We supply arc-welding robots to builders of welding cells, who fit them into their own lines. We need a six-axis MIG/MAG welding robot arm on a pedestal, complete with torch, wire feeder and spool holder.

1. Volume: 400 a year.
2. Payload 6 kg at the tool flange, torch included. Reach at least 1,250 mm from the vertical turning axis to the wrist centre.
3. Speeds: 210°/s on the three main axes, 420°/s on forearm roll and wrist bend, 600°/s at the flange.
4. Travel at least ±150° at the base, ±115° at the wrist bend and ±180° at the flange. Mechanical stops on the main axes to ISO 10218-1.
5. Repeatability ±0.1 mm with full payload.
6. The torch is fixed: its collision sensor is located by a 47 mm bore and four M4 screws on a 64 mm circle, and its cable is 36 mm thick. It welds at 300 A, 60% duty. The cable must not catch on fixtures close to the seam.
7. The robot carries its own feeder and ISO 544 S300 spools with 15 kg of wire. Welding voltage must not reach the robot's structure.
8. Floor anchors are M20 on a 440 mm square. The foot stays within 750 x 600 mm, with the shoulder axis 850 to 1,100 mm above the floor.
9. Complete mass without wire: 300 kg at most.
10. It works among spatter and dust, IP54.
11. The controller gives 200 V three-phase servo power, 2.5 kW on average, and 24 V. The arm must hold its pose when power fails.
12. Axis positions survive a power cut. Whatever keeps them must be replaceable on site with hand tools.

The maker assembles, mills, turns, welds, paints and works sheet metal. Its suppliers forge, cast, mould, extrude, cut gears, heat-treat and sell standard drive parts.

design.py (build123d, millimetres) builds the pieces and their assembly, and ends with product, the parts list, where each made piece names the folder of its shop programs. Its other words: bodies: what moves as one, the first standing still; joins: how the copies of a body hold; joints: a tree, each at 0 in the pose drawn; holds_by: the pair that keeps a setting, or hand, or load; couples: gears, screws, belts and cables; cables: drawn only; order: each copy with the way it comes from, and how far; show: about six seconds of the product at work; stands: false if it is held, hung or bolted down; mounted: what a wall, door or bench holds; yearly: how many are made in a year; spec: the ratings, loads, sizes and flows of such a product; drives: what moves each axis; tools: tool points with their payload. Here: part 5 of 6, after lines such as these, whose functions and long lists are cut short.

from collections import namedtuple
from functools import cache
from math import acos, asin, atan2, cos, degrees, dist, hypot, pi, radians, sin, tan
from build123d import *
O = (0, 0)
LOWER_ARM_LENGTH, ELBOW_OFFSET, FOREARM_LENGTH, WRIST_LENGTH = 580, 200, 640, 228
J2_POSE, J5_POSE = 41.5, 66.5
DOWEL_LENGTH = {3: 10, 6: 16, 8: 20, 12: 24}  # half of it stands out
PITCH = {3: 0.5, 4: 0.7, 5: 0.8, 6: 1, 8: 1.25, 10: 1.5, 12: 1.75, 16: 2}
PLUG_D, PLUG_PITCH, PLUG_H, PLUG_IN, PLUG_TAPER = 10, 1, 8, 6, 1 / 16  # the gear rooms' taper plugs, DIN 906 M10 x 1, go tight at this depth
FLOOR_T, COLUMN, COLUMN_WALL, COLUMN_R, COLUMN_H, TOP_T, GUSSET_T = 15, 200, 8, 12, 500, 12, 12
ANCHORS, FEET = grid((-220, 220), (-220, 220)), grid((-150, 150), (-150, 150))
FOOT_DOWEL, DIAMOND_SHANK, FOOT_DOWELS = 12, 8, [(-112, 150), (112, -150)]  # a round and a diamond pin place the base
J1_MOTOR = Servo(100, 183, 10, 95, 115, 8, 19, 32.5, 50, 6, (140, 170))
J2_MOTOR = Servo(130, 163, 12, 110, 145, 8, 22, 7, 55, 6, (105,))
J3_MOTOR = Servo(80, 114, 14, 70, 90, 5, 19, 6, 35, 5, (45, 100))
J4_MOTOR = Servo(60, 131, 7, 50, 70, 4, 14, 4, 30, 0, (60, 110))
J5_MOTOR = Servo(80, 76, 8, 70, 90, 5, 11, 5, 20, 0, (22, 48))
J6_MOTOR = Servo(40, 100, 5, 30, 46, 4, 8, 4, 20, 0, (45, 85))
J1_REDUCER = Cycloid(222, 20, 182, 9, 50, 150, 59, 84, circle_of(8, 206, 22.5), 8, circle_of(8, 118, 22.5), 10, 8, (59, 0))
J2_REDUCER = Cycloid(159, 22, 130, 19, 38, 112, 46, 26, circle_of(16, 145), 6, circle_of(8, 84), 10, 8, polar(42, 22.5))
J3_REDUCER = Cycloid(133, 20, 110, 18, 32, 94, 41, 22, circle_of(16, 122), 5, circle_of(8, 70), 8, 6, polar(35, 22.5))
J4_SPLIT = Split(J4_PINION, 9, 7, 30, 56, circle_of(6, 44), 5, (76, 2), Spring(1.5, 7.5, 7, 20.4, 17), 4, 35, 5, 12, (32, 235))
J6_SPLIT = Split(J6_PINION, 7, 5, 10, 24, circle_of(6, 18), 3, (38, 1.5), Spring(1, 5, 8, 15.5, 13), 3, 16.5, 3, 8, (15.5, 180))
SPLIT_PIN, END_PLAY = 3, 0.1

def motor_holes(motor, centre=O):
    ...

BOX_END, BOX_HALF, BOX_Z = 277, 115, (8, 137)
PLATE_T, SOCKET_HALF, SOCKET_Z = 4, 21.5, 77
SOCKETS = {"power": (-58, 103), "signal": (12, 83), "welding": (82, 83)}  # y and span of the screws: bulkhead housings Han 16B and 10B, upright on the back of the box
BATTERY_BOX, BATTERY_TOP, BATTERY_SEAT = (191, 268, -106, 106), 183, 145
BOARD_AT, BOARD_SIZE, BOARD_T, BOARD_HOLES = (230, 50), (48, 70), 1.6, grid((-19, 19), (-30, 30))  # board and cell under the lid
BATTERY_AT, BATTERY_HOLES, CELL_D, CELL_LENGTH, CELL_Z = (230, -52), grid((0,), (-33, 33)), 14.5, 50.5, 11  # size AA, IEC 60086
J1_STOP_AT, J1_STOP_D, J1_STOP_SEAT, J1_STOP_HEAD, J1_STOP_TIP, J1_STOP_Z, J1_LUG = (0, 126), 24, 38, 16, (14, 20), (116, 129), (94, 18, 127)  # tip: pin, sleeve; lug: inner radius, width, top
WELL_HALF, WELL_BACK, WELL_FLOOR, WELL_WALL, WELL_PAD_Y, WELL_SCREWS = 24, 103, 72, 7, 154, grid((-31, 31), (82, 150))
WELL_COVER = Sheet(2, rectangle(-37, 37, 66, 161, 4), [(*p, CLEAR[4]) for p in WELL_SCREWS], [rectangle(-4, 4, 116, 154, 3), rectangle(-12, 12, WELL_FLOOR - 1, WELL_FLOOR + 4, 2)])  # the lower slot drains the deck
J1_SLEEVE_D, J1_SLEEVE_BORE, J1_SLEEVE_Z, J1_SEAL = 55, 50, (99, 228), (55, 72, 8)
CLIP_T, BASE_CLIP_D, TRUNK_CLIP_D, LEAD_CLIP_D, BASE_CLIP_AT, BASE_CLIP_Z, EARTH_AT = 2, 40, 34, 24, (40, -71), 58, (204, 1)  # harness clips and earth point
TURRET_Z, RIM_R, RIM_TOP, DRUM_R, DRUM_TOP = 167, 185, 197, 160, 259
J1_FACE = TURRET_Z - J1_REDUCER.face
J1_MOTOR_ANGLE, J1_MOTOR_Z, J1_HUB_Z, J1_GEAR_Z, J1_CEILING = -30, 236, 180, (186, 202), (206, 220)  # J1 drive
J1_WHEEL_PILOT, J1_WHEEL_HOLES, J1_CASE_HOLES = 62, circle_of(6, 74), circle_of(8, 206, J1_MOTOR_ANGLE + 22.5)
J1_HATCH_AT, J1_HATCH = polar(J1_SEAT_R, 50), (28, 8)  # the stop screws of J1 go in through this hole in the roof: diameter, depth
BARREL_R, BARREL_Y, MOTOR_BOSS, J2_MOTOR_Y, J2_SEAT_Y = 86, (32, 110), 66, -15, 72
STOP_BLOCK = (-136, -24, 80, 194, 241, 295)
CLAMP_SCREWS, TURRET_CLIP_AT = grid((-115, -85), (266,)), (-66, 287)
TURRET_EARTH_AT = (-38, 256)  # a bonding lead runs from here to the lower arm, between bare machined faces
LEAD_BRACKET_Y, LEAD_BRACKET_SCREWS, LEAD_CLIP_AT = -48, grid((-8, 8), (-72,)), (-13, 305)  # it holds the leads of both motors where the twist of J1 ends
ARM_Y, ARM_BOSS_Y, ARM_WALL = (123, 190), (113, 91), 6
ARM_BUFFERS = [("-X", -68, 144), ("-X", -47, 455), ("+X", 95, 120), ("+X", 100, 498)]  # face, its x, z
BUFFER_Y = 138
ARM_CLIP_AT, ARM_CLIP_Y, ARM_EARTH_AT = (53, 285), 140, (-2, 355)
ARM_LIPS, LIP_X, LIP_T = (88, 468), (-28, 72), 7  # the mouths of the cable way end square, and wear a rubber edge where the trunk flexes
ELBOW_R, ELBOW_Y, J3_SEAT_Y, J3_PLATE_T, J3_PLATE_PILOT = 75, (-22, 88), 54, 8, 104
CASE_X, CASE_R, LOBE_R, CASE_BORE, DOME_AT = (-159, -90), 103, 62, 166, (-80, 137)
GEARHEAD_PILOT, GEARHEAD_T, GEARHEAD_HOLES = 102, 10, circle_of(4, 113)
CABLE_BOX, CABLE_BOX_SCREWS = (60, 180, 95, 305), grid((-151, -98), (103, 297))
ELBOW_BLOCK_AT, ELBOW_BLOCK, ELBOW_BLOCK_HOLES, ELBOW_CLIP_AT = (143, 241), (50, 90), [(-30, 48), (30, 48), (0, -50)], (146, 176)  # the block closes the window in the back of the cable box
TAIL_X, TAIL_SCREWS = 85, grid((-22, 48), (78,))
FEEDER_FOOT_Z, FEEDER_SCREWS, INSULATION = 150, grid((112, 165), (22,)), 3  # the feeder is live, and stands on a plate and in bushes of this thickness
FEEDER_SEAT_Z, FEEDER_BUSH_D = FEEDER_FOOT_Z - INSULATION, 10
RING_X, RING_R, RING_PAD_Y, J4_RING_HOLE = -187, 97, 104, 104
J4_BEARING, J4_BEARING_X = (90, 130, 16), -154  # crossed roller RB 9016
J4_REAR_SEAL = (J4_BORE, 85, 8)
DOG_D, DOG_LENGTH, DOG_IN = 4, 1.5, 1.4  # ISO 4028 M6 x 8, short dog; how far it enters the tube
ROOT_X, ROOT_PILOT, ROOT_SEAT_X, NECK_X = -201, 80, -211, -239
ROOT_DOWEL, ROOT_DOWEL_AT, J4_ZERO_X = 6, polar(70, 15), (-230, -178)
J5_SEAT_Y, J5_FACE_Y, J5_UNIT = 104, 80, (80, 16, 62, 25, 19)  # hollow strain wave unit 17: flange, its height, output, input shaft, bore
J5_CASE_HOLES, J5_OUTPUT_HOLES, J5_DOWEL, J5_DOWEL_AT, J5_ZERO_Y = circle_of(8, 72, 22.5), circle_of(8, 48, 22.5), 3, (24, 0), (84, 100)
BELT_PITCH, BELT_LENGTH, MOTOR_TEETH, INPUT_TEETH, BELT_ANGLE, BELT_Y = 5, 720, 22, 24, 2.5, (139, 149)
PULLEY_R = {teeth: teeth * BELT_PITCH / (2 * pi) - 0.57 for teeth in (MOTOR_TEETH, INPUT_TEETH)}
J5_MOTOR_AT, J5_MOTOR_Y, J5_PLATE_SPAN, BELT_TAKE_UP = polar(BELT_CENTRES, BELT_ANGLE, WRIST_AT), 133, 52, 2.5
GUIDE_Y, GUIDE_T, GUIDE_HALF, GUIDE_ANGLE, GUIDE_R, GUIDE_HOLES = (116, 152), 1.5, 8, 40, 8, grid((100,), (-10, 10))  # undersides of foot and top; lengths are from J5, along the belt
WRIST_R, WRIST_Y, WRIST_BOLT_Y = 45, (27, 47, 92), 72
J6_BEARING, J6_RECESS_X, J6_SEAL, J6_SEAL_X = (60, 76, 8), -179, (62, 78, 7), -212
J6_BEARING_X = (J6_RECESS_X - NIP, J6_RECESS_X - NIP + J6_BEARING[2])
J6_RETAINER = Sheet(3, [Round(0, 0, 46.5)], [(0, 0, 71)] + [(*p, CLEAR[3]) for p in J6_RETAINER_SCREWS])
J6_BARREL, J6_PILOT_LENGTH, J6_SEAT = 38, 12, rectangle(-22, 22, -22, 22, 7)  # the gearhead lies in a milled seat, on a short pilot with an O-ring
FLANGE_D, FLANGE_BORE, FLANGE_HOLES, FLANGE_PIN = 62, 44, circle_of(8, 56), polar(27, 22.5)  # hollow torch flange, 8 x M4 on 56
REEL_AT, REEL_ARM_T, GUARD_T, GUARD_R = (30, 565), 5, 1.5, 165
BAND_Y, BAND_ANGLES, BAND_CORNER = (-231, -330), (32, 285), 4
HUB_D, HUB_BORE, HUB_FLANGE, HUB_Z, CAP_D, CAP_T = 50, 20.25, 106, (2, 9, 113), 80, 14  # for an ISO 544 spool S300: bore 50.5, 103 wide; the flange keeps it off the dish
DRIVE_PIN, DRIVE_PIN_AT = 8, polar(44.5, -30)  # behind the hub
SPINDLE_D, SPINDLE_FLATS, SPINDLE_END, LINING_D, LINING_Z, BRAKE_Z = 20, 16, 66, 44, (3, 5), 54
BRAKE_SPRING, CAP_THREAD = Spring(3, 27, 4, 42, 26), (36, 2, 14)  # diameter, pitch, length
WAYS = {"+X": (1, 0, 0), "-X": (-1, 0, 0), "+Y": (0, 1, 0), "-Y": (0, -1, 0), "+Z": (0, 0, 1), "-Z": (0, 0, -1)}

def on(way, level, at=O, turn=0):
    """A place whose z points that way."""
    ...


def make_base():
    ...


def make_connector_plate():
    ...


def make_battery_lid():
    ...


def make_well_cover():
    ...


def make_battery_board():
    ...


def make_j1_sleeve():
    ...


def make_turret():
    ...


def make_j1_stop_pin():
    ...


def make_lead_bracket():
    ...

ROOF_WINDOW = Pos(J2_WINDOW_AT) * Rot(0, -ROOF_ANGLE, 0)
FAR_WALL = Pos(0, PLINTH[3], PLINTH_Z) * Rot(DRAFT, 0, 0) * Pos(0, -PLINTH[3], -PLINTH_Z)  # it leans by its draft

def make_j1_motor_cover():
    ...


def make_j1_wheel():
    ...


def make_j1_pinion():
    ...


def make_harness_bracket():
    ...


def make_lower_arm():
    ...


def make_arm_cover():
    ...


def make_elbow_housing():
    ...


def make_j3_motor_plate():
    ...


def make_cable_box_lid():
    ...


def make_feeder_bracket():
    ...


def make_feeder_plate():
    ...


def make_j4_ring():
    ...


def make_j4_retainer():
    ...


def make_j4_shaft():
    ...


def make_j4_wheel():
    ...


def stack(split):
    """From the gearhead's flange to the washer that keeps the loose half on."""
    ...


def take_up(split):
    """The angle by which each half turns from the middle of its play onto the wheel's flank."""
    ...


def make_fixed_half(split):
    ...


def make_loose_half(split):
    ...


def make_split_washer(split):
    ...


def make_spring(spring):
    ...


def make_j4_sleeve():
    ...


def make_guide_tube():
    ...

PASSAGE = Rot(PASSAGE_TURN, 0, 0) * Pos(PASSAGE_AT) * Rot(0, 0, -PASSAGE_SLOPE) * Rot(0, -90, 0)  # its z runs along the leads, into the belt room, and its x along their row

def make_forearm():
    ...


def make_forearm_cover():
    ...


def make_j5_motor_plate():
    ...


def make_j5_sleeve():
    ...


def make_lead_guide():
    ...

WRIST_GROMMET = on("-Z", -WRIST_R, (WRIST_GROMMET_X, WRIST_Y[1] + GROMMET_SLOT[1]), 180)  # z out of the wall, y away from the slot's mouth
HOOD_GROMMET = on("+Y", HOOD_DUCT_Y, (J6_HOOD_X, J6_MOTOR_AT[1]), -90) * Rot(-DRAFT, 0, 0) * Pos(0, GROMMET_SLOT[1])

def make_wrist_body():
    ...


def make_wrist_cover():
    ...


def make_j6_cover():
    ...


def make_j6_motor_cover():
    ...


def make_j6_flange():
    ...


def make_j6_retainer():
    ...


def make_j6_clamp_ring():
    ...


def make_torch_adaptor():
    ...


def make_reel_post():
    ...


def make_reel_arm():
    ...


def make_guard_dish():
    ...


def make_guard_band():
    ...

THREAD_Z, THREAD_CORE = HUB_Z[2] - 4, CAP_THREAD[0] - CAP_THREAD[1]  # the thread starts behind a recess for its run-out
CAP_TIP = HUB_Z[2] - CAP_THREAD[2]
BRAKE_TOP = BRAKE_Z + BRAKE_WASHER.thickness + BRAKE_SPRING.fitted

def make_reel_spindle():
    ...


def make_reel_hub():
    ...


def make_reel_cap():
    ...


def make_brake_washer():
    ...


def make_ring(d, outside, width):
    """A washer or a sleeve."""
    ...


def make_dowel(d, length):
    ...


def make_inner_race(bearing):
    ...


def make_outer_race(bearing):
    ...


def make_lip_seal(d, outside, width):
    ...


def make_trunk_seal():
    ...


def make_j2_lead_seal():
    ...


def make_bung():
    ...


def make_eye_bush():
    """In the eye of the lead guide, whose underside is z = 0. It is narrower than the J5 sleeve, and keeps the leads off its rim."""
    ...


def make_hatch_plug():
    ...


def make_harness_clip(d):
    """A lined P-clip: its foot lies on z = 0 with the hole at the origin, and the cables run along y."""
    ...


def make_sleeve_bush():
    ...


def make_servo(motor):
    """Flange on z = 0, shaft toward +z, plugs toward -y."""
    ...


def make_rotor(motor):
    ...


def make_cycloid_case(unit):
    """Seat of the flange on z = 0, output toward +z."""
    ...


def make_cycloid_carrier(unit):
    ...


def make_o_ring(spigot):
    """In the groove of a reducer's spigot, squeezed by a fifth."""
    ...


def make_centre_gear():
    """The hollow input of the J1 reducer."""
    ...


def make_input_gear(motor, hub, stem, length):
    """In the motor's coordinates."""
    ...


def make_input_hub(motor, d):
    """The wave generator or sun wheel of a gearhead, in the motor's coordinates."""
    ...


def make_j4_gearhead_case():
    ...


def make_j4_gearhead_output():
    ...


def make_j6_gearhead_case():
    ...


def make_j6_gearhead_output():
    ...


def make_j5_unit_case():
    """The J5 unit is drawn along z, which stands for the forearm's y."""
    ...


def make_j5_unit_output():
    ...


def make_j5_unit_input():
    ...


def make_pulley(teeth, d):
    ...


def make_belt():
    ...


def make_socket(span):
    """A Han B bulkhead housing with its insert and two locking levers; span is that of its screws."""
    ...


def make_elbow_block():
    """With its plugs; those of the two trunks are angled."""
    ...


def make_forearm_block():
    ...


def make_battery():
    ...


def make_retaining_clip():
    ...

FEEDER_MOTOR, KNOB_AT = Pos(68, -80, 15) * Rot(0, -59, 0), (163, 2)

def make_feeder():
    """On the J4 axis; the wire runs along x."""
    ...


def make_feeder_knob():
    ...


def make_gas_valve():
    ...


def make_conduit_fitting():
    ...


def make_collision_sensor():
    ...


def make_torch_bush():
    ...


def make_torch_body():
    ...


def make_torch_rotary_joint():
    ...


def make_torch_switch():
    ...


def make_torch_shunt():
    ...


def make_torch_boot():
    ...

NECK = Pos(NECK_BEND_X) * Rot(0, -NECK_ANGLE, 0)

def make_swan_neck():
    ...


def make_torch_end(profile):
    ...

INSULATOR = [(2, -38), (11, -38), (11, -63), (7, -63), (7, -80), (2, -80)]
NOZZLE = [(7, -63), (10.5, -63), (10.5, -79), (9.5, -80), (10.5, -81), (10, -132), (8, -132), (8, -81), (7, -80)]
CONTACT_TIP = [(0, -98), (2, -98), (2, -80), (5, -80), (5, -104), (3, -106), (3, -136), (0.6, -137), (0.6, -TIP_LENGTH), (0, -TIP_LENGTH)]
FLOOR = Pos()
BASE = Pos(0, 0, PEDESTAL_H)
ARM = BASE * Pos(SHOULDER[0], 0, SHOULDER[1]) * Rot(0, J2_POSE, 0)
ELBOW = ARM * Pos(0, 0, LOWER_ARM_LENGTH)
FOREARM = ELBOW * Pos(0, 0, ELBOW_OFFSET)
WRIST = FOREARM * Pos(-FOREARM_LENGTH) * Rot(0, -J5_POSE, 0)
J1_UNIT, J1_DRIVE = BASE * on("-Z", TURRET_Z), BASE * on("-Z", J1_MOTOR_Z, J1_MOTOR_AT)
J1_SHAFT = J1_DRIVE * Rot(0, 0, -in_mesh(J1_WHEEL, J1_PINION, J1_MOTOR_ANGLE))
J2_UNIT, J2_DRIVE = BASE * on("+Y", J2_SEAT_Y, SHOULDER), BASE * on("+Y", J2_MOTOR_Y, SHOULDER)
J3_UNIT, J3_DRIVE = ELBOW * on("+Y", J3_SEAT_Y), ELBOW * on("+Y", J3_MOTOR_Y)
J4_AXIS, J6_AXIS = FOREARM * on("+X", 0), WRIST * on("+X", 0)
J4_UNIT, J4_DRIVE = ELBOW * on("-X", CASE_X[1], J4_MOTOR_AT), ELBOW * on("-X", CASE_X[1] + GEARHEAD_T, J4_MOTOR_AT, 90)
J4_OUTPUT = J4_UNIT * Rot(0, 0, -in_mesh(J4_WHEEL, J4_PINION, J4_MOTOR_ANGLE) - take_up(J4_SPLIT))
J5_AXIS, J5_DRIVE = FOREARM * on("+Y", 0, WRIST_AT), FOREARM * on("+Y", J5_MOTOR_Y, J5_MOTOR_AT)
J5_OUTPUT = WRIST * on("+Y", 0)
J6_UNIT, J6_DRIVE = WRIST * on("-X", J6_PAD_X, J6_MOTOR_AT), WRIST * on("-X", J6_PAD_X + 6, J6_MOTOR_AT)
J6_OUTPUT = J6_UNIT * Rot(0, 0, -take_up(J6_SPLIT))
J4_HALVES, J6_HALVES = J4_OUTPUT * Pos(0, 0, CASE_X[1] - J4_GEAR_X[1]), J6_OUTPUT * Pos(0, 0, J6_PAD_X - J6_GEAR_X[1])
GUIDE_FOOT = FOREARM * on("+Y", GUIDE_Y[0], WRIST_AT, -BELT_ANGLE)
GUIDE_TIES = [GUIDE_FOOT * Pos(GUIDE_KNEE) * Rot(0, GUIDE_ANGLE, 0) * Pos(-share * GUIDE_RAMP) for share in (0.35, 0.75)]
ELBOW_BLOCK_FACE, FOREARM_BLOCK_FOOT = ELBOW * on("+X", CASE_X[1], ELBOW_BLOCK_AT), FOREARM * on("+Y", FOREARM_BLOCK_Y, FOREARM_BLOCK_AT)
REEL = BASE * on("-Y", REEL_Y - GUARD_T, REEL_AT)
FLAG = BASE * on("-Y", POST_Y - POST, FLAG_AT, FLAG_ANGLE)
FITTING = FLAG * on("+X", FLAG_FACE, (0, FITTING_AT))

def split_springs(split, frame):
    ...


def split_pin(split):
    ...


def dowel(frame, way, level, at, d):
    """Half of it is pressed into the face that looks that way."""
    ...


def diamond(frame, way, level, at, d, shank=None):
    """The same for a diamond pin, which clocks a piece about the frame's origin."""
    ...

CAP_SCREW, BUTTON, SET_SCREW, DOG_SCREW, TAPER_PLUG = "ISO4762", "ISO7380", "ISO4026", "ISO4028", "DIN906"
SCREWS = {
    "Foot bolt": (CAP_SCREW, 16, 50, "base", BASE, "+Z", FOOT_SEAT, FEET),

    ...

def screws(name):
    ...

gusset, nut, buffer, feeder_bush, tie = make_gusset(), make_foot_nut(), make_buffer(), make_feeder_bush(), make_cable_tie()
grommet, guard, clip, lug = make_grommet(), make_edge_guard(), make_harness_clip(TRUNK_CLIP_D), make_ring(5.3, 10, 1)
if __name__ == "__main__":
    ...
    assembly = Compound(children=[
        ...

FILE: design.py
        diamond(BASE, "+Z", 0, FOOT_DOWELS[1], FOOT_DOWEL, DIAMOND_SHANK),  # Diamond pin-1
        *[BASE * on("-Z", -TOP_T, p) * nut for p in FEET],  # Foot nut
        BASE * make_base(),  # Base-1
        BASE * on("+X", BOX_END) * make_connector_plate(),  # Connector plate-1
        BASE * on("+X", BOX_END + PLATE_T, (SOCKETS["power"][0], SOCKET_Z), 90) * make_socket(SOCKETS["power"][1]),  # Power socket-1
        BASE * on("+X", BOX_END + PLATE_T, (SOCKETS["signal"][0], SOCKET_Z), 90) * make_socket(SOCKETS["signal"][1]),  # Signal socket-1
        BASE * on("+X", BOX_END + PLATE_T, (SOCKETS["welding"][0], SOCKET_Z), 90) * make_socket(SOCKETS["welding"][1]),  # Welding socket-1
        BASE * on("-Z", BASE_CLIP_Z, BASE_CLIP_AT, -90) * make_harness_clip(BASE_CLIP_D),  # Base clip-1
        BASE * on("+Z", BATTERY_SEAT, EARTH_AT) * lug,  # Earth lug-1
        BASE * on("+Y", STOP_BLOCK[3], TURRET_EARTH_AT) * lug,  # Earth lug-2
        ARM * on("+Y", ARM_CLIP_Y, ARM_EARTH_AT) * lug,  # Earth lug-3
        BASE * on("-Y", WELL_PAD_Y + WELL_COVER.thickness) * make_well_cover(),  # Stop pin cover-1
        BASE * on("+Z", BATTERY_SEAT, BOARD_AT) * make_battery_board(),  # Battery board-1
        BASE * on("+Z", BATTERY_SEAT, BATTERY_AT) * make_battery(),  # Encoder battery-1
        BASE * on("+Z", BATTERY_SEAT, BATTERY_AT) * make_retaining_clip(),  # Retaining clip-1
        BASE * on("+Z", BATTERY_TOP) * make_battery_lid(),  # Battery lid-1
        BASE * make_j1_sleeve(),  # J1 cable sleeve-1
        diamond(BASE, "+Z", J1_FACE, J1_REDUCER.dowel_at, J1_REDUCER.dowel),  # J1 diamond pin-1
        BASE * Pos(J1_STOP_AT) * make_j1_stop_pin(),  # J1 stop pin-1
        BASE * on("+Z", J1_STOP_Z[0] + 1, J1_STOP_AT) * make_ring(J1_STOP_TIP[0] - 0.6, J1_STOP_TIP[1], 11),  # J1 stop sleeve-1
        *[ARM * on(way, x, (BUFFER_Y, z)) * buffer for way, x, z in ARM_BUFFERS],  # Stop buffer
        J1_UNIT * Rot(0, 0, -J1_MOTOR_ANGLE) * make_cycloid_case(J1_REDUCER),  # J1 reducer case-1
        J1_UNIT * make_cycloid_carrier(J1_REDUCER),  # J1 reducer carrier-1
        J1_UNIT * make_o_ring(J1_REDUCER.body_d),  # J1 O-ring-1
        J1_UNIT * make_centre_gear(),  # J1 centre gear-1
        BASE * make_j1_wheel(),  # J1 wheel-1
        J1_SHAFT * Pos(0, 0, J1_MOTOR.collar) * make_j1_pinion(),  # J1 pinion-1
        J1_DRIVE * Pos(0, 0, J1_MOTOR.reach + 0.5) * make_ring(6.6, 26, 2),  # J1 pinion washer-1
        J1_DRIVE * Rot(0, 0, 270) * make_servo(J1_MOTOR),  # J1 motor-1
        J1_SHAFT * make_rotor(J1_MOTOR),  # J1 rotor-1
        BASE * on("-Z", J1_CEILING[0] + J1_SEAL[2]) * make_lip_seal(*J1_SEAL),  # J1 sleeve seal-1
        BASE * make_turret(),  # Turret-1
        BASE * on("+Z", DRUM_TOP, J1_HATCH_AT) * make_hatch_plug(),  # Hatch plug-1
        BASE * make_j1_motor_cover(),  # J1 motor cover-1
        BASE * FAR_WALL * make_trunk_seal(),  # Trunk entry seal-1
        BASE * ROOF_WINDOW * make_j2_lead_seal(),  # J2 lead grommet-1
        BASE * on("+Z", J1_CEILING[1]) * make_lead_bracket(),  # Lead bracket-1
        BASE * on("+Y", LEAD_BRACKET_Y, LEAD_CLIP_AT, 180) * make_harness_clip(LEAD_CLIP_D),  # Lead clip-1
        BASE * on("-Y", STOP_BLOCK[3] + 3) * make_harness_bracket(),  # Harness bracket-1
        BASE * on("+Y", STOP_BLOCK[3] + 3, TURRET_CLIP_AT, 90) * clip,  # Trunk clip-1
        ARM * on("+Y", ARM_CLIP_Y, ARM_CLIP_AT) * clip,  # Trunk clip-2
        ELBOW * on("+X", CASE_X[1], ELBOW_CLIP_AT, 180) * clip,  # Trunk clip-3
        J2_UNIT * make_cycloid_case(J2_REDUCER),  # J2 reducer case-1
        J2_UNIT * Rot(0, 0, J2_POSE) * make_cycloid_carrier(J2_REDUCER),  # J2 reducer carrier-1
        J2_UNIT * make_o_ring(J2_REDUCER.body_d),  # J2 O-ring-1
        J2_DRIVE * make_input_gear(J2_MOTOR, 35, J2_REDUCER.bore, 125),  # J2 input gear-1
        J2_DRIVE * Pos(0, 0, 14) * make_lip_seal(35, 50, 8),  # J2 input seal-1
        J2_DRIVE * make_servo(J2_MOTOR),  # J2 motor-1
        J2_DRIVE * make_rotor(J2_MOTOR),  # J2 rotor-1
        ARM * make_lower_arm(),  # Lower arm-1
        *[ARM * Pos(sum(LIP_X) / 2, ARM_Y[1], z) * Rot(0, turn, 0) * guard for z, turn in zip(ARM_LIPS, (180, 0))],  # Edge guard
        diamond(ARM, "-Y", J2_SEAT_Y + J2_REDUCER.face, J2_REDUCER.dowel_at, J2_REDUCER.dowel),  # J2 diamond pin-1
        diamond(ELBOW, "-Y", J3_SEAT_Y + J3_REDUCER.face, J3_REDUCER.dowel_at, J3_REDUCER.dowel),  # J3 diamond pin-1
        ARM * on("-Y", ARM_Y[1] + 2) * make_arm_cover(),  # Lower arm cover-1
        J3_UNIT * make_cycloid_case(J3_REDUCER),  # J3 reducer case-1
        J3_UNIT * make_cycloid_carrier(J3_REDUCER),  # J3 reducer carrier-1
        J3_UNIT * make_o_ring(J3_REDUCER.body_d),  # J3 O-ring-1
        J3_DRIVE * make_input_gear(J3_MOTOR, 30, J3_REDUCER.bore, 118),  # J3 input gear-1
        J3_DRIVE * Pos(0, 0, 13) * make_lip_seal(30, 42, 7),  # J3 input seal-1
        J3_DRIVE * make_j3_motor_plate(),  # J3 motor plate-1
        J3_DRIVE * make_servo(J3_MOTOR),  # J3 motor-1
        J3_DRIVE * make_rotor(J3_MOTOR),  # J3 rotor-1
        ELBOW * make_elbow_housing(),  # Elbow housing-1
        ELBOW_BLOCK_FACE * make_elbow_block(),  # Connector block-1
        ELBOW * on("-Y", CABLE_BOX[1] + 2) * make_cable_box_lid(),  # Cable box lid-1
        J4_UNIT * make_j4_gearhead_case(),  # J4 gearhead case-1
        J4_OUTPUT * make_j4_gearhead_output(),  # J4 gearhead output-1
        J4_DRIVE * make_input_hub(J4_MOTOR, 28),  # J4 wave generator-1
        J4_DRIVE * make_servo(J4_MOTOR),  # J4 motor-1
        J4_DRIVE * make_rotor(J4_MOTOR),  # J4 rotor-1
        J4_HALVES * make_fixed_half(J4_SPLIT),  # J4 pinion-1
        J4_HALVES * Rot(0, 0, 2 * take_up(J4_SPLIT)) * make_loose_half(J4_SPLIT),  # J4 pinion sprung half-1
        *split_springs(J4_SPLIT, J4_HALVES),  # J4 pinion spring
        J4_HALVES * split_pin(J4_SPLIT),  # J4 pinion pin-1
        J4_HALVES * Pos(0, 0, stack(J4_SPLIT)) * make_split_washer(J4_SPLIT),  # J4 pinion washer-1
        FOREARM * make_j4_ring(),  # J4 ring-1
        J4_AXIS * Pos(0, 0, J4_BEARING_X - J4_BEARING[2]) * make_outer_race(J4_BEARING),  # J4 bearing outer ring-1
        J4_AXIS * Pos(0, 0, J4_BEARING_X - J4_BEARING[2]) * make_inner_race(J4_BEARING),  # J4 bearing inner ring-1
        J4_AXIS * Pos(0, 0, J4_BEARING_X) * make_j4_retainer(),  # J4 bearing retainer-1
        J4_AXIS * Pos(0, 0, RING_X + 3) * make_lip_seal(100, 120, 10),  # J4 front seal-1
        FOREARM * on("-X", CASE_X[1] - 6) * make_lip_seal(*J4_REAR_SEAL),  # J4 rear seal-1
        J4_AXIS * make_j4_shaft(),  # J4 hollow shaft-1
        J4_AXIS * make_j4_wheel(),  # J4 wheel-1

        J4_AXIS * make_j4_sleeve(),  # J4 cable sleeve-1
        J4_AXIS * make_sleeve_bush(),  # J4 sleeve bush-1
        J4_AXIS * make_guide_tube(),  # J4 guide tube-1
        FOREARM * make_forearm(),  # Forearm-1
        FOREARM * make_forearm_cover(),  # Forearm cover-1
        dowel(FOREARM, "+X", ROOT_X, ROOT_DOWEL_AT, ROOT_DOWEL),  # J4 dowel-1
        FOREARM * PASSAGE * make_bung(),  # Cable bung-1
        FOREARM_BLOCK_FOOT * make_forearm_block(),  # Forearm connector block-1
        GUIDE_FOOT * make_lead_guide(),  # Lead guide-1
        GUIDE_FOOT * Pos(0, 0, GUIDE_Y[1] - GUIDE_Y[0]) * make_eye_bush(),  # Eye bush-1
        *[place * tie for place in GUIDE_TIES],  # Cable tie
        J5_DRIVE * make_j5_motor_plate(),  # J5 motor plate-1
        J5_DRIVE * Rot(0, 0, 270) * make_servo(J5_MOTOR),  # J5 motor-1
        J5_DRIVE * make_rotor(J5_MOTOR),  # J5 rotor-1
        FOREARM * on("+Y", 0, J5_MOTOR_AT) * make_pulley(MOTOR_TEETH, J5_MOTOR.shaft),  # J5 motor pulley-1
        J5_AXIS * make_pulley(INPUT_TEETH, J5_UNIT[3]),  # J5 input pulley-1
        FOREARM * make_belt(),  # J5 belt-1
        J5_AXIS * make_j5_unit_case(),  # J5 reducer case-1
        J5_OUTPUT * make_j5_unit_output(),  # J5 reducer output-1
        J5_AXIS * make_j5_unit_input(),  # J5 wave generator-1
        J5_OUTPUT * make_j5_sleeve(),  # J5 cable sleeve-1
        WRIST * make_wrist_body(),  # Wrist body-1
        diamond(WRIST, "+Y", J5_FACE_Y, J5_DOWEL_AT, J5_DOWEL),  # J5 diamond pin-1
        WRIST * on("-Y", WRIST_Y[0]) * make_wrist_cover(),  # Wrist cover-1
        WRIST * make_j6_cover(),  # J6 gear cover-1
        WRIST * make_j6_motor_cover(),  # J6 motor cover-1
        *[WRIST * place * grommet for place in (WRIST_GROMMET, HOOD_GROMMET)],  # Grommet
        J6_DRIVE * Rot(0, 0, 90) * make_servo(J6_MOTOR),  # J6 motor-1
        J6_DRIVE * make_rotor(J6_MOTOR),  # J6 rotor-1
        J6_DRIVE * make_input_hub(J6_MOTOR, 16),  # J6 sun wheel-1
        J6_UNIT * make_j6_gearhead_case(),  # J6 gearhead case-1
        J6_UNIT * Rot(180, 0, 0) * make_o_ring(J6_BARREL),  # J6 O-ring-1
        J6_OUTPUT * make_j6_gearhead_output(),  # J6 gearhead output-1
        J6_HALVES * make_fixed_half(J6_SPLIT),  # J6 pinion-1
        J6_HALVES * Rot(0, 0, 2 * take_up(J6_SPLIT)) * make_loose_half(J6_SPLIT),  # J6 pinion sprung half-1
        *split_springs(J6_SPLIT, J6_HALVES),  # J6 pinion spring
        J6_HALVES * split_pin(J6_SPLIT),  # J6 pinion pin-1
        J6_HALVES * Pos(0, 0, stack(J6_SPLIT)) * make_split_washer(J6_SPLIT),  # J6 pinion washer-1
        J6_AXIS * Pos(0, 0, J6_BEARING_X[0]) * make_outer_race(J6_BEARING),  # J6 bearing outer ring-1
        J6_AXIS * Pos(0, 0, J6_BEARING_X[0]) * make_inner_race(J6_BEARING),  # J6 bearing inner ring-1
        J6_AXIS * Pos(0, 0, J6_BEARING_X[0] - J6_RETAINER.thickness) * make_j6_retainer(),  # J6 bearing retainer-1
        J6_AXIS * make_j6_clamp_ring(),  # J6 clamp ring-1
        J6_AXIS * Pos(0, 0, J6_SEAL_X - J6_SEAL[2] - 1) * make_lip_seal(*J6_SEAL),  # J6 seal-1
        J6_AXIS * make_j6_flange(),  # Tool flange-1
        WRIST * on("-X", 8 - WRIST_LENGTH, FLANGE_PIN) * make_dowel(4, 28),  # Flange dowel-1
        J6_AXIS * make_torch_adaptor(),  # Torch adaptor-1
        WRIST * make_collision_sensor(),  # Collision sensor-1
        WRIST * make_torch_bush(),  # Torch insulating bush-1
        WRIST * make_torch_body(),  # Torch body-1
        WRIST * make_torch_rotary_joint(),  # Torch rotary joint-1
        WRIST * make_torch_switch(),  # Torch switch-1
        WRIST * make_torch_shunt(),  # Torch shunt-1
        WRIST * make_torch_boot(),  # Torch boot-1
        WRIST * make_swan_neck(),  # Swan neck-1
        WRIST * NECK * make_torch_end(INSULATOR),  # Nozzle insulator-1
        WRIST * NECK * make_torch_end(NOZZLE),  # Gas nozzle-1
        WRIST * NECK * make_torch_end(CONTACT_TIP),  # Contact tip-1
        ELBOW * on("+X", TAIL_X) * make_feeder_bracket(),  # Feeder bracket-1
        FOREARM * make_feeder(),  # Wire feeder-1
        ELBOW * on("+Z", FEEDER_SEAT_Z) * make_feeder_plate(),  # Feeder insulating plate-1
        *[ELBOW * on("+Z", FEEDER_FOOT_Z + 6, p) * feeder_bush for p in FEEDER_SCREWS],  # Feeder insulating bush
        *[ELBOW * on("+Z", FEEDER_FOOT_Z + 6 + INSULATION, p) * make_ring(6.4, 12, 1.6) for p in FEEDER_SCREWS],  # Feeder washer
        FOREARM * Pos(KNOB_AT) * make_feeder_knob(),  # Feeder knob-1
        ELBOW * make_gas_valve(),  # Gas valve-1
        BASE * make_reel_post(),  # Reel post-1
        FLAG * make_reel_arm(),  # Reel arm-1
        REEL * make_guard_dish(),  # Guard dish-1
        BASE * on("-Y", BAND_Y[0], REEL_AT, BAND_ANGLES[0]) * make_guard_band(),  # Guard band-1
        REEL * make_reel_hub(),  # Reel hub-1
        REEL * make_reel_cap(),  # Reel cap-1
        REEL * on("+Z", HUB_Z[0] + 1, DRIVE_PIN_AT) * make_dowel(DRIVE_PIN, 20),  # Drive pin-1
        REEL * make_reel_spindle(),  # Reel spindle-1
        REEL * Pos(0, 0, LINING_Z[0]) * make_ring(SPINDLE_D + 0.4, LINING_D, LINING_Z[1] - LINING_Z[0]),  # Brake lining-1
        REEL * Pos(0, 0, BRAKE_Z) * make_brake_washer(),  # Brake washer-1
        REEL * Pos(0, 0, BRAKE_TOP - BRAKE_SPRING.fitted) * make_spring(BRAKE_SPRING),  # Brake spring-1
        REEL * Pos(0, 0, BRAKE_TOP) * make_ring(8.4, 30, 3),  # Spring washer-1
        FITTING * make_conduit_fitting(),  # Conduit fitting-1
        *screws("Foot bolt"),  # Foot bolt
        *screws("Connector plate screw with thread lock"),  # Connector plate screw with thread lock
        *screws("Socket screw"),  # Socket screw
        *screws("Board screw"),  # Board screw
        *screws("Retaining clip screw"),  # Retaining clip screw
        *screws("Battery lid screw"),  # Battery lid screw
        *screws("J1 sleeve screw"),  # J1 sleeve screw
        *screws("Deck plug"),  # Deck plug
        *screws("J1 outlet plug"),  # J1 outlet plug
        *screws("Base clip screw"),  # Base clip screw
        *screws("Earth screw"),  # Earth screw
        *screws("Stop pin cover screw"),  # Stop pin cover screw
        *screws("J1 carrier screw"),  # J1 carrier screw
        *screws("J1 case screw"),  # J1 case screw
        *screws("Stop pin screw with thread lock"),  # Stop pin screw with thread lock
        *screws("J1 wheel screw with thread lock"),  # J1 wheel screw with thread lock
        *screws("J1 pinion screw with thread lock"),  # J1 pinion screw with thread lock
        *screws("J1 motor screw"),  # J1 motor screw
        *screws("J1 cover screw"),  # J1 cover screw
        *screws("Harness bracket screw with thread lock"),  # Harness bracket screw with thread lock
        *screws("Turret clip screw"),  # Turret clip screw
        *screws("Turret earth screw"),  # Turret earth screw
        *screws("Lead bracket screw with thread lock"),  # Lead bracket screw with thread lock
        *screws("Lead clip screw with thread lock"),  # Lead clip screw with thread lock
        *screws("J1 grease plug"),  # J1 grease plug
        *screws("J2 grease plug"),  # J2 grease plug
        *screws("Post screw with thread lock"),  # Post screw with thread lock
        *screws("Reel screw with thread lock"),  # Reel screw with thread lock
        *screws("Brake screw with thread lock"),  # Brake screw with thread lock
        *screws("J2 case screw"),  # J2 case screw
        *screws("J2 motor screw"),  # J2 motor screw
        *screws("J2 input screw with thread lock"),  # J2 input screw with thread lock
        *screws("J2 carrier screw"),  # J2 carrier screw
        *screws("Arm cover screw"),  # Arm cover screw
        *screws("Arm clip screw"),  # Arm clip screw
        *screws("Arm earth screw"),  # Arm earth screw
        *screws("J2 outlet plug"),  # J2 outlet plug
        *screws("J3 outlet plug"),  # J3 outlet plug
        *screws("J3 grease plug"),  # J3 grease plug
        *screws("J3 carrier screw"),  # J3 carrier screw
        *screws("J3 case screw"),  # J3 case screw
        *screws("J3 plate screw"),  # J3 plate screw
        *screws("J3 motor screw"),  # J3 motor screw
        *screws("J3 input screw with thread lock"),  # J3 input screw with thread lock
        *screws("J4 ring screw"),  # J4 ring screw
        *screws("J4 retainer screw with thread lock"),  # J4 retainer screw with thread lock
        *screws("J4 gearhead screw"),  # J4 gearhead screw
        *screws("J4 motor screw"),  # J4 motor screw
        *screws("J4 pinion screw with thread lock"),  # J4 pinion screw with thread lock
        *screws("J4 grease plug"),  # J4 grease plug
        *screws("J4 outlet plug"),  # J4 outlet plug
        *screws("Elbow block screw"),  # Elbow block screw
        *screws("Elbow clip screw"),  # Elbow clip screw
        *screws("Cable box screw"),  # Cable box screw
        *screws("Feeder bracket screw with thread lock"),  # Feeder bracket screw with thread lock
        *screws("Feeder screw"),  # Feeder screw
        *screws("Valve screw"),  # Valve screw
        *screws("J4 wheel screw with thread lock"),  # J4 wheel screw with thread lock
        *screws("Forearm rear screw"),  # Forearm rear screw
        *screws("Forearm front screw"),  # Forearm front screw
        *screws("Guide tube screw with thread lock"),  # Guide tube screw with thread lock
        *screws("J5 case screw"),  # J5 case screw
        *screws("J5 motor screw"),  # J5 motor screw
        *screws("J5 plate screw with thread lock"),  # J5 plate screw with thread lock
        *screws("Forearm block screw"),  # Forearm block screw
        *screws("Lead guide screw with thread lock"),  # Lead guide screw with thread lock
        *screws("Forearm cover screw"),  # Forearm cover screw
        *screws("Motor pulley screw with thread lock"),  # Motor pulley screw with thread lock
        *screws("Input pulley screw with thread lock"),  # Input pulley screw with thread lock
        *screws("J5 output screw"),  # J5 output screw
        *screws("Wrist cover screw"),  # Wrist cover screw
        *screws("Wrist cover end screw"),  # Wrist cover end screw
        *screws("J6 cover screw"),  # J6 cover screw
        *screws("J6 retainer screw with thread lock"),  # J6 retainer screw with thread lock
        *screws("J6 lobe screw"),  # J6 lobe screw
        *screws("J6 grease plug"),  # J6 grease plug
        *screws("J6 motor screw"),  # J6 motor screw
        *screws("J6 motor cover screw"),  # J6 motor cover screw
        *screws("J6 outlet plug"),  # J6 outlet plug
        *screws("J6 pinion screw with thread lock"),  # J6 pinion screw with thread lock
        *screws("Adaptor screw"),  # Adaptor screw
        *screws("J6 clamp screw with thread lock"),  # J6 clamp screw with thread lock
        *screws("Sensor screw"),  # Sensor screw
    ])

# ---------------------------------------------------------------- what the pieces are
ORANGE, GREY, YELLOW, WHITE, BLACK = "#f07800 paint", "#6e6e70 paint", "#b9b424 paint", "#f0f0f0 paint", "#2c2c2e paint"
IRON, DUCTILE, A356, S235, DC01, GEAR_STEEL, ALLOY = "cast iron", "ductile iron", "aluminium A356", "mild steel S235", "steel DC01", "alloy steel 42CrMo4", "aluminium 6061-T6"
S355, ACETAL, SPRING_STEEL = "structural steel S355", "acetal (POM)", "spring steel"
MADE = {
    "Floor plate": (S235, GREY), "Column": (S235, GREY), "Gusset": (S235, GREY), "Top plate": (S235, GREY),
    "Base": (IRON, ORANGE), "Connector plate": (S235, ORANGE), "Battery lid": (DC01, ORANGE), "Battery board": ("FR4", "green plastic"), "J1 cable sleeve": (ALLOY, "aluminium"),
    "Turret": (DUCTILE, ORANGE), "J1 motor cover": (A356, ORANGE), "J1 wheel": (GEAR_STEEL, "steel"), "J1 pinion": (GEAR_STEEL, "steel"), "Harness bracket": (S235, ORANGE),
    "Lower arm": (DUCTILE, ORANGE), "Lower arm cover": (DC01, ORANGE),
    "Elbow housing": (A356, ORANGE), "J3 motor plate": (ALLOY, ORANGE), "Cable box lid": (DC01, ORANGE), "Feeder bracket": (S235, "#e6e020 paint"),
    "J4 ring": (A356, ORANGE), "J4 bearing retainer": (S235, "zinc steel"), "J4 hollow shaft": (GEAR_STEEL, ORANGE), "J4 wheel": (GEAR_STEEL, "steel"), "J4 pinion": (GEAR_STEEL, "steel"), "J4 cable sleeve": (ALLOY, "aluminium"),
    "Forearm": (A356, ORANGE), "Forearm cover": (A356, ORANGE), "J5 motor plate": (S235, "zinc steel"), "J5 cable sleeve": (ALLOY, "aluminium"),
    "Wrist body": (A356, ORANGE), "Wrist cover": (DC01, ORANGE), "J6 gear cover": (A356, ORANGE), "J6 motor cover": (A356, ORANGE), "J6 pinion": (GEAR_STEEL, "steel"), "Tool flange": (GEAR_STEEL, "steel"), "Torch adaptor": (ALLOY, "aluminium"),
    "Reel post": (S235, YELLOW), "Reel arm": (S235, YELLOW), "Guard dish": (DC01, WHITE), "Guard band": (DC01, WHITE), "Reel hub": (ACETAL, "#f0f0f0 plastic"), "Reel cap": (ACETAL, "#f0f0f0 plastic"),
    "Reel spindle": (S235, "zinc steel"), "Brake washer": (S235, "zinc steel"), "Brake spring": (SPRING_STEEL, "zinc steel"),
    "J1 stop pin": (S355, "zinc steel"), "Lead bracket": (S235, "zinc steel"), "Lead guide": (DC01, "zinc steel"), "Feeder insulating plate": (ACETAL, "#f0f0f0 plastic"),
    "J4 pinion sprung half": (GEAR_STEEL, "steel"), "J4 pinion spring": (SPRING_STEEL, "steel"), "J4 pinion washer": (S235, "steel"),
    "J6 pinion sprung half": (GEAR_STEEL, "steel"), "J6 pinion spring": (SPRING_STEEL, "steel"), "J6 pinion washer": (S235, "steel"),
    "Stop pin cover": (DC01, ORANGE), "J4 guide tube": (ALLOY, "aluminium"), "J6 bearing retainer": (S235, "zinc steel"), "J6 clamp ring": (ALLOY, "aluminium"),
}


def threads(size, points, start, end, male=False):
    return [{"male": male, "d": size, "pitch": PITCH[size], "from": [*p, start], "to": [*p, end]} for p in points]


def bought(name, grams, finish="steel", material="steel", threads=()):
    return {"bought": name, "grams": grams, "finish": finish, "material": material, **({"threads": threads} if threads else {})}


def servo(axis, motor, rating, brake, grams):
    name = f"AC servo motor {rating}, {motor.size} flange, 200 V, with 24 V brake {brake} N m, oil seal and 17-bit absolute encoder"
    end = threads(motor.end_screw, [O], motor.reach, motor.reach - 3 * motor.end_screw) if motor.end_screw else ()
    return {f"{axis} motor": bought(name, 0.8 * grams, BLACK), f"{axis} rotor": bought(name, 0.2 * grams, threads=end)}


def cycloid(axis, unit, name, grams, third):
    return {f"{axis} reducer case": bought(name, 0.42 * grams), f"{axis} reducer carrier": bought(name, 0.52 * grams, threads=threads(unit.carrier_screw, unit.carrier_holes, unit.face, unit.face - 20)),
            third[0]: bought(name, 0.06 * grams, threads=third[1]), f"{axis} O-ring": bought(name, 2, "black rubber", "rubber NBR")}


def bearing(place, name, grams):
    return {f"{place} {ring} ring": bought(name, round(share * grams)) for ring, share in (("outer", 0.35), ("inner", 0.65))}


def seal(sizes, grams):
    return bought(f"rotary shaft lip seal {sizes} NBR", grams, "black rubber", "rubber NBR")


def pin(d, length=None):
    return {"bought": f"ISO2338 {d}x{length or DOWEL_LENGTH[d]}"}


def diamond_pin(d):
    return bought(f"ground diamond locating pin {d} m6 x {DOWEL_LENGTH[d]}", round(0.0054 * d * d * DOWEL_LENGTH[d], 1))


def pulley(teeth, d):
    grub = [{"male": False, "d": 4, "pitch": PITCH[4], "from": [PULLEY_R[teeth] - 1, 0, sum(BELT_Y) / 2], "to": [d / 2, 0, sum(BELT_Y) / 2]}]
    return bought(f"toothed pulley {teeth}-5M-09, 5 mm pitch, bore {d}", 25, "aluminium", "aluminium", grub)


J4_GEARHEAD, J5_REDUCER, J6_GEARHEAD = "strain wave reducer, gearhead size 20, ratio 50", "hollow strain wave reducer size 17, ratio 80, with crossed roller bearing and seals", "precision planetary gearbox size 40, ratio 25, flange output, play under 3 arcmin"
TORCH = "air-cooled MIG/MAG robot torch 350 A with collision sensor and rotary joint"
BOUGHT = {
    **servo("J1", J1_MOTOR, "1.5 kW 4.77 N m", 8, 5900), **servo("J2", J2_MOTOR, "2 kW 6.37 N m", 14, 8600), **servo("J3", J3_MOTOR, "750 W 2.39 N m", 3.8, 3000),
    **servo("J4", J4_MOTOR, "200 W 0.64 N m", 1.27, 1400), **servo("J5", J5_MOTOR, "200 W 0.64 N m, flat, 6500 rpm at most", 1.27, 1400), **servo("J6", J6_MOTOR, "100 W 0.32 N m", 0.32, 600),
    **cycloid("J1", J1_REDUCER, "hollow cycloidal reducer size 50C, ratio 32.5, 490 N m, with main bearings and seal", 12500, ("J1 centre gear", threads(5, J1_WHEEL_HOLES, TURRET_Z - J1_HUB_Z, TURRET_Z - J1_HUB_Z + 14))),
    **cycloid("J2", J2_REDUCER, "cycloidal reducer size DA25, 159 mm, ratio 119, 567 N m, with main bearings and seal", 6300, ("J2 input gear", ())),
    **cycloid("J3", J3_REDUCER, "cycloidal reducer size 25N, ratio 126, 245 N m, with main bearings and seal", 3800, ("J3 input gear", ())),
    "J4 gearhead case": bought(J4_GEARHEAD, 900, ORANGE, threads=threads(4, motor_holes(J4_MOTOR), -GEARHEAD_T, 2)),
    "J4 gearhead output": bought(J4_GEARHEAD, 400, threads=threads(J4_SPLIT.screw, J4_SPLIT.holes, 40, 26)), "J4 wave generator": bought(J4_GEARHEAD, 90),
    "J5 reducer case": bought(J5_REDUCER, 480), "J5 reducer output": bought(J5_REDUCER, 380, threads=threads(4, J5_OUTPUT_HOLES, J5_FACE_Y, J5_FACE_Y + 11)), "J5 wave generator": bought(J5_REDUCER, 140),
    "J6 gearhead case": bought(J6_GEARHEAD, 200), "J6 gearhead output": bought(J6_GEARHEAD, 90, threads=threads(J6_SPLIT.screw, J6_SPLIT.holes, 36, 28)), "J6 sun wheel": bought(J6_GEARHEAD, 20),
    "J6 O-ring": bought(J6_GEARHEAD, 0.5, "black rubber", "rubber NBR"),
    **bearing("J4 bearing", "crossed roller bearing RB 9016, 90 x 130 x 16", 750), **bearing("J6 bearing", "crossed roller bearing RA 6008 UU CC0, sealed and preloaded, 60 x 76 x 8", 90),
    "J1 sleeve seal": seal("55 x 72 x 8", 26), "J2 input seal": seal("35 x 50 x 8", 16), "J3 input seal": seal("30 x 42 x 7", 10), "J4 front seal": seal("100 x 120 x 10", 60), "J4 rear seal": seal("70 x 85 x 8", 28), "J6 seal": seal("62 x 78 x 7", 24),
    "J5 motor pulley": pulley(MOTOR_TEETH, J5_MOTOR.shaft), "J5 input pulley": pulley(INPUT_TEETH, J5_UNIT[3]), "J5 belt": bought(f"toothed belt HTD {BELT_LENGTH}-5M-09, 5 mm pitch", 22, "black rubber", "rubber CR"),
    "J1 pinion washer": bought("shaft end washer 6.6 x 26 x 2", 8), "Flange dowel": pin(4, 28), "Drive pin": pin(DRIVE_PIN, 20),
    "Foot dowel": pin(FOOT_DOWEL), "Diamond pin": bought("diamond locating pin DIN 6321 C, head 12, shank 8 n6", 12), "J1 diamond pin": diamond_pin(J1_REDUCER.dowel), "J2 diamond pin": diamond_pin(J2_REDUCER.dowel), "J3 diamond pin": diamond_pin(J3_REDUCER.dowel),
    "J4 dowel": pin(ROOT_DOWEL), "J5 diamond pin": diamond_pin(J5_DOWEL), "J4 pinion pin": pin(SPLIT_PIN, J4_SPLIT.pin), "J6 pinion pin": pin(SPLIT_PIN, J6_SPLIT.pin),
    "Brake lining": bought("friction lining washer 20.4 x 44 x 2", 4, "#5a4a3a plastic", "bakelite"), "Spring washer": bought("large washer 8.4 x 30 x 3", 15, "zinc steel"),
    "Feeder insulating bush": bought("insulating shoulder bush M6, 10 x 18 x 8.5", 1, "black plastic", "PA6-GF30"), "Feeder washer": {"bought": "ISO7089 M6", "finish": "zinc steel"},
    "Stop buffer": bought("polyurethane stop buffer 27 x 24 on an M8 stud", 30, "#dcdcdc plastic", "TPU", threads(8, [O], 0, -11, True)),
    "Power socket": bought("modular connector Han 16B with two levers, 9 x 40 A, 24 x 10 A and earth, for motors, brakes, feeder and valve", 360, GREY, "aluminium"),
    "Welding socket": bought("modular connector Han 10B with two levers, a 300 A contact and a gas contact", 300, GREY, "aluminium"), "Earth lug": bought("ring terminal M5, 4 mm2", 0.5, "copper", "copper"),
    "Base clip": bought(f"rubber-lined P-clip {BASE_CLIP_D} x 15, DIN 3016", 22, "black rubber"), "Trunk clip": bought(f"rubber-lined P-clip {TRUNK_CLIP_D} x 15, DIN 3016", 19, "black rubber"),
    "Lead clip": bought(f"rubber-lined P-clip {LEAD_CLIP_D} x 15, DIN 3016", 14, "black rubber"), "Cable tie": bought("cable tie 3.6 wide", 0.3, "black plastic", "PA6"),
    "Trunk entry seal": bought("split cable entry seal 42 x 66 for four cables", 25, "black rubber", "rubber NBR"), "J2 lead grommet": bought("split rubber grommet 36 x 30 for two cables", 12, "black rubber", "rubber NBR"),
    "Cable bung": bought("split rubber sealing insert 36 x 20 for four leads", 7, "black rubber", "rubber NBR"),
    "Hatch plug": bought("rubber blanking plug for a 28 mm hole in an 8 mm wall", 12, "black rubber", "rubber NBR"),
    "J1 stop sleeve": bought("polyurethane damping sleeve 14 x 20 x 11", 2, "#dcdcdc plastic", "TPU"), "Foot nut": {"bought": "ISO4032 M16", "finish": "zinc steel"},
    "Eye bush": bought("split rubber grommet 14 x 18 for 1.5 mm sheet", 0.5, "black rubber", "rubber NBR"), "Edge guard": bought("clip-on rubber edge trim with steel spine, for 7 mm, 88 long", 12, "black rubber", "rubber NBR"),
    "Signal socket": bought("connector Han 10B with two levers, 42 contacts, for encoders and sensors", 200, GREY, "aluminium"),
    "Connector block": bought("bulkhead connector block IP67 with gasket and ten keyed plugs, 250 V, 25 A for J3 and 10 A for the rest", 330, "black plastic", "PA6"),
    "Forearm connector block": bought("connector block with four sealed, keyed plugs: two of 14 mm for 250 V 10 A, two snap-in of 9 mm for the encoder", 60, "black plastic", "PA6"),
    "Encoder battery": bought("primary lithium cell ER14505 3.6 V with protection, two leads and plug", 19, "#d8d6da plastic"), "Retaining clip": bought("nylon retaining clip 14.5 mm, screw mounted", 6, "black plastic", "PA6"),
    "Grommet": bought("split rubber slot grommet 18 x 15 for two cables", 3, "black rubber", "rubber NBR"), "J4 sleeve bush": bought("rubber end grommet for 70 mm tube", 13, "black rubber", "rubber NBR"),
    "Collision sensor": bought(TORCH, 420, "aluminium", "aluminium"), "Torch body": bought(TORCH, 620, "brass", "brass"), "Torch switch": bought(TORCH, 20, "#d0d0d0 plastic", "PA6-GF30"), "Torch shunt": bought(TORCH, 70, "black plastic", "copper"),
    "Torch boot": bought(TORCH, 15, "black rubber", "rubber"), "Swan neck": bought(TORCH, 140, "black plastic", "copper"), "Nozzle insulator": bought(TORCH, 25, "#d98a2b plastic", "bakelite"),
    "Torch insulating bush": bought(TORCH, 20, "#d98a2b plastic", "phenolic laminate"), "Gas nozzle": bought(TORCH, 55, "chrome", "copper"), "Contact tip": bought(TORCH, 20, "copper", "copper"),
    "Torch rotary joint": bought(TORCH, 150, "black plastic", "brass"),
    "Wire feeder": bought("four-roll wire feeder with 24 V 80 W gear motor", 4500, "#d8d6da paint", "aluminium", threads(8, [KNOB_AT], 48, 37)),
    "Feeder knob": bought("knurled pressure knob M8", 40, "black plastic", "PA6", threads(8, [O], 48, 38, True)),
    "Gas valve": bought("solenoid gas valve 24 V 6 W", 220, "#e0e0e0 paint"), "Conduit fitting": bought("insulating wire conduit quick fitting M12", 50, "#eeeeee plastic", "PA6-GF30", threads(12, [O], 0, -5, True)),
}
PIECES = {name: {"folder": name.lower().replace(" ", "_"), "material": material, "finish": finish} for name, (material, finish) in MADE.items()}
PIECES |= BOUGHT | {name: {"bought": f"{standard} M{size}x{length}", "finish": "blackened steel"} for name, (standard, size, length, *_) in SCREWS.items()}
PIECES |= {name: bought("taper screw plug DIN 906 M10 x 1, hexagon socket", 3, "blackened steel", threads=[{"male": True, "d": PLUG_D, "pitch": PLUG_PITCH, "from": [0, 0, 0], "to": [0, 0, -PLUG_IN]}])
           for name, screw in SCREWS.items() if screw[0] == TAPER_PLUG}
PIECES |= {name: bought(f"set screw with dog point ISO 4028 M{size} x {length}", 1, "blackened steel", threads=threads(size, [O], 0, DOG_LENGTH - length, male=True))
           for name, (standard, size, length, *_) in SCREWS.items() if standard == DOG_SCREW}
PIECES["Reel hub"]["threads"], PIECES["Reel cap"]["threads"] = ([{"male": male, "d": CAP_THREAD[0], "pitch": CAP_THREAD[1], "from": [0, 0, THREAD_Z], "to": [0, 0, CAP_TIP]}] for male in (False, True))
PIECES["J2 motor screw"]["finish"], PIECES["J4 grease plug"]["finish"], PIECES["J6 grease plug"]["finish"] = "zinc steel", ORANGE, ORANGE
COUNTS = {"Gusset": 4, "Foot nut": 4, "Stop buffer": 4, "Grommet": 2, "Edge guard": 2, "Cable tie": 2, "Feeder insulating bush": 2, "Feeder washer": 2, "J4 pinion spring": J4_SPLIT.springs, "J6 pinion spring": J6_SPLIT.springs}
COUNTS |= {name: len(screw[-1]) for name, screw in SCREWS.items()}


def copies(*names):
    return [copy for name in names for copy in ([name] if name[-1].isdigit() else [f"{name}-{k + 1}" for k in range(COUNTS.get(name, 1))])]


TORCH_PARTS = [name for name, piece in BOUGHT.items() if piece["bought"] == TORCH]
BODIES = {
    "base": ["Floor plate", "Base"],
    "turret": ["Turret", "J1 reducer case", "J1 O-ring", "J1 sleeve seal", "J1 motor", "J1 motor cover", "Harness bracket", "Trunk clip-1", "J2 reducer case", "J2 O-ring", "J2 input seal", "J2 motor",
               "J1 stop pin", "J1 stop sleeve", "Hatch plug", "Earth lug-2", "Trunk entry seal", "J2 lead grommet", "Lead bracket", "Lead clip",
               "Reel post", "Reel arm", "Guard dish", "Guard band", "Reel spindle", "Brake lining", "Brake washer", "Brake spring", "Spring washer", "Conduit fitting"],
    "reel": ["Reel hub", "Reel cap", "Drive pin"],
    "lower arm": ["Lower arm", "Lower arm cover", "J2 reducer carrier", "J3 reducer carrier", "J2 diamond pin", "J3 diamond pin", "Stop buffer", "Trunk clip-2", "Earth lug-3", "Edge guard"],
    "elbow": ["Elbow housing", "J3 reducer case", "J3 O-ring", "J3 input seal", "J3 motor plate", "J3 motor", "Connector block-1", "Cable box lid", "J4 gearhead case", "J4 motor", "J4 ring", "J4 bearing outer ring",
              "J4 bearing retainer", "J4 front seal", "J4 rear seal", "Trunk clip-3", "Feeder bracket", "Gas valve", "Wire feeder", "Feeder knob", "Feeder insulating plate", "Feeder insulating bush", "Feeder washer"],
    "forearm": ["Forearm", "Forearm cover", "J4 hollow shaft", "J4 wheel", "J4 cable sleeve", "J4 sleeve bush", "J4 guide tube", "J4 bearing inner ring", "J4 dowel", "Cable bung", "Forearm connector block",
                "Lead guide", "Eye bush", "Cable tie", "J5 motor plate", "J5 motor", "J5 belt", "J5 reducer case"],
    "wrist": ["Wrist body", "Wrist cover", "J5 diamond pin", "J5 reducer output", "J5 cable sleeve", "J6 gear cover", "J6 motor cover", "J6 motor", "J6 gearhead case", "J6 O-ring", "J6 bearing outer ring", "J6 bearing retainer", "J6 seal", "Grommet"],
    "flange": ["Tool flange", "J6 bearing inner ring", "J6 clamp ring", "Flange dowel", "Torch adaptor", *(name for name in TORCH_PARTS if name != "Torch rotary joint")],
    "cable end": ["Torch rotary joint"],
    "J1 centre": ["J1 centre gear", "J1 wheel"], "J1 rotor": ["J1 rotor", "J1 pinion", "J1 pinion washer"],
    "J2 rotor": ["J2 rotor", "J2 input gear"], "J3 rotor": ["J3 rotor", "J3 input gear"],
    "J4 pinion": ["J4 gearhead output", "J4 pinion", "J4 pinion sprung half", "J4 pinion spring", "J4 pinion pin", "J4 pinion washer"], "J4 rotor": ["J4 rotor", "J4 wave generator"],
    "J5 input": ["J5 wave generator", "J5 input pulley"], "J5 rotor": ["J5 rotor", "J5 motor pulley"],
    "J6 pinion": ["J6 gearhead output", "J6 pinion", "J6 pinion sprung half", "J6 pinion spring", "J6 pinion pin", "J6 pinion washer"], "J6 rotor": ["J6 rotor", "J6 sun wheel"],
}


def point(frame, *xyz):
    return list((frame * Pos(*xyz)).position)


def heading(frame, way):
    return list(((frame * Pos(WAYS.get(way, way))).position - frame.position).normalized())


def hinge(name, parent, body, frame, way, limits=None):
    return {"name": name, "type": "hinge", "on": parent, "moves": body, "at": point(frame, 0, 0, 0), "axis": heading(frame, way), **({"range": limits} if limits else {})}


def couple(follows, drive, ratio, follower, driver, **how):
    return {"follows": follows, "drive": drive, "ratio": ratio, "between": copies(follower, driver), **how}


def drive(joint, rated, peak, speed):
    return {"joint": joint, "by": copies(f"{joint} motor", f"{joint} rotor"), "rated": rated, "peak": peak, "speed": speed, "brake": True}


# ---------------------------------------------------------------- order of assembly
def put(names, frame, way, travel):
    return {"put": [c for name in names.split(", ") for c in ([name] if name[0] == "@" else copies(name))], "from": heading(frame, way), "travel": travel}


def first(names):
    return {"put": copies(*names.split(", "))}


def fix(name):
    _, _, length, _, frame, way, *_ = SCREWS[name]
    return put(name, frame, way, length + 1)


def group(name, *steps):
    return {"group": name, "steps": list(steps)}


def split_pinion(axis, frame):
    return group(f"{axis} split pinion", first(f"{axis} pinion"), put(f"{axis} pinion spring", frame, "+Z", 15), put(f"{axis} pinion sprung half", frame, "+Z", 15), put(f"{axis} pinion pin", frame, "+Z", 20))

ORDER = [
    first("Floor plate"), put("Column", FLOOR, "+Z", 20), *[put(f"Gusset-{k + 1}", Rot(0, 0, 90 * k), "+X", 20) for k in range(4)], put("Top plate", FLOOR, "+Z", 20), put("Foot dowel, Diamond pin", FLOOR, "+Z", 15),
    group("J1 gearing", first("J1 reducer case, J1 reducer carrier, J1 centre gear, J1 O-ring"), put("J1 wheel", BASE, "+Z", 20), fix("J1 wheel screw with thread lock")),
    group("turret", first("Turret"), put("J1 sleeve seal", BASE, "-Z", 100), put("@J1 gearing", BASE, "-Z", 90), fix("J1 case screw"), put("J1 stop pin", BASE, "-Z", 45), fix("Stop pin screw with thread lock"), put("J1 stop sleeve", BASE, "-Z", 15),
          fix("J1 grease plug"), fix("J2 grease plug"), put("Hatch plug", BASE, "+Z", 15)),
    group("connectors", first("Connector plate"), put("Power socket, Signal socket, Welding socket", BASE, "+X", 30), fix("Socket screw")),
    group("base", first("Base"), put("J1 cable sleeve", BASE, "+Z", 70), fix("J1 sleeve screw"), put("J1 diamond pin", BASE, "+Z", 70), fix("Deck plug"), put("J1 outlet plug", BASE, "+Y", 60),
          put("@turret", BASE, "+Z", 130), fix("J1 carrier screw"), put("Base clip", BASE, "-Z", 70), fix("Base clip screw"), put("Earth lug-1", BASE, "+Z", 45), fix("Earth screw"),
          put("Stop pin cover", BASE, "+Y", 10), fix("Stop pin cover screw"),
          put("@connectors", BASE, "+X", 30), fix("Connector plate screw with thread lock"), put("Battery board, Retaining clip", BASE, "+Z", 45), fix("Board screw"), fix("Retaining clip screw"), put("Encoder battery", BASE, "+Z", 45),
          put("Battery lid", BASE, "+Z", 10), fix("Battery lid screw")),
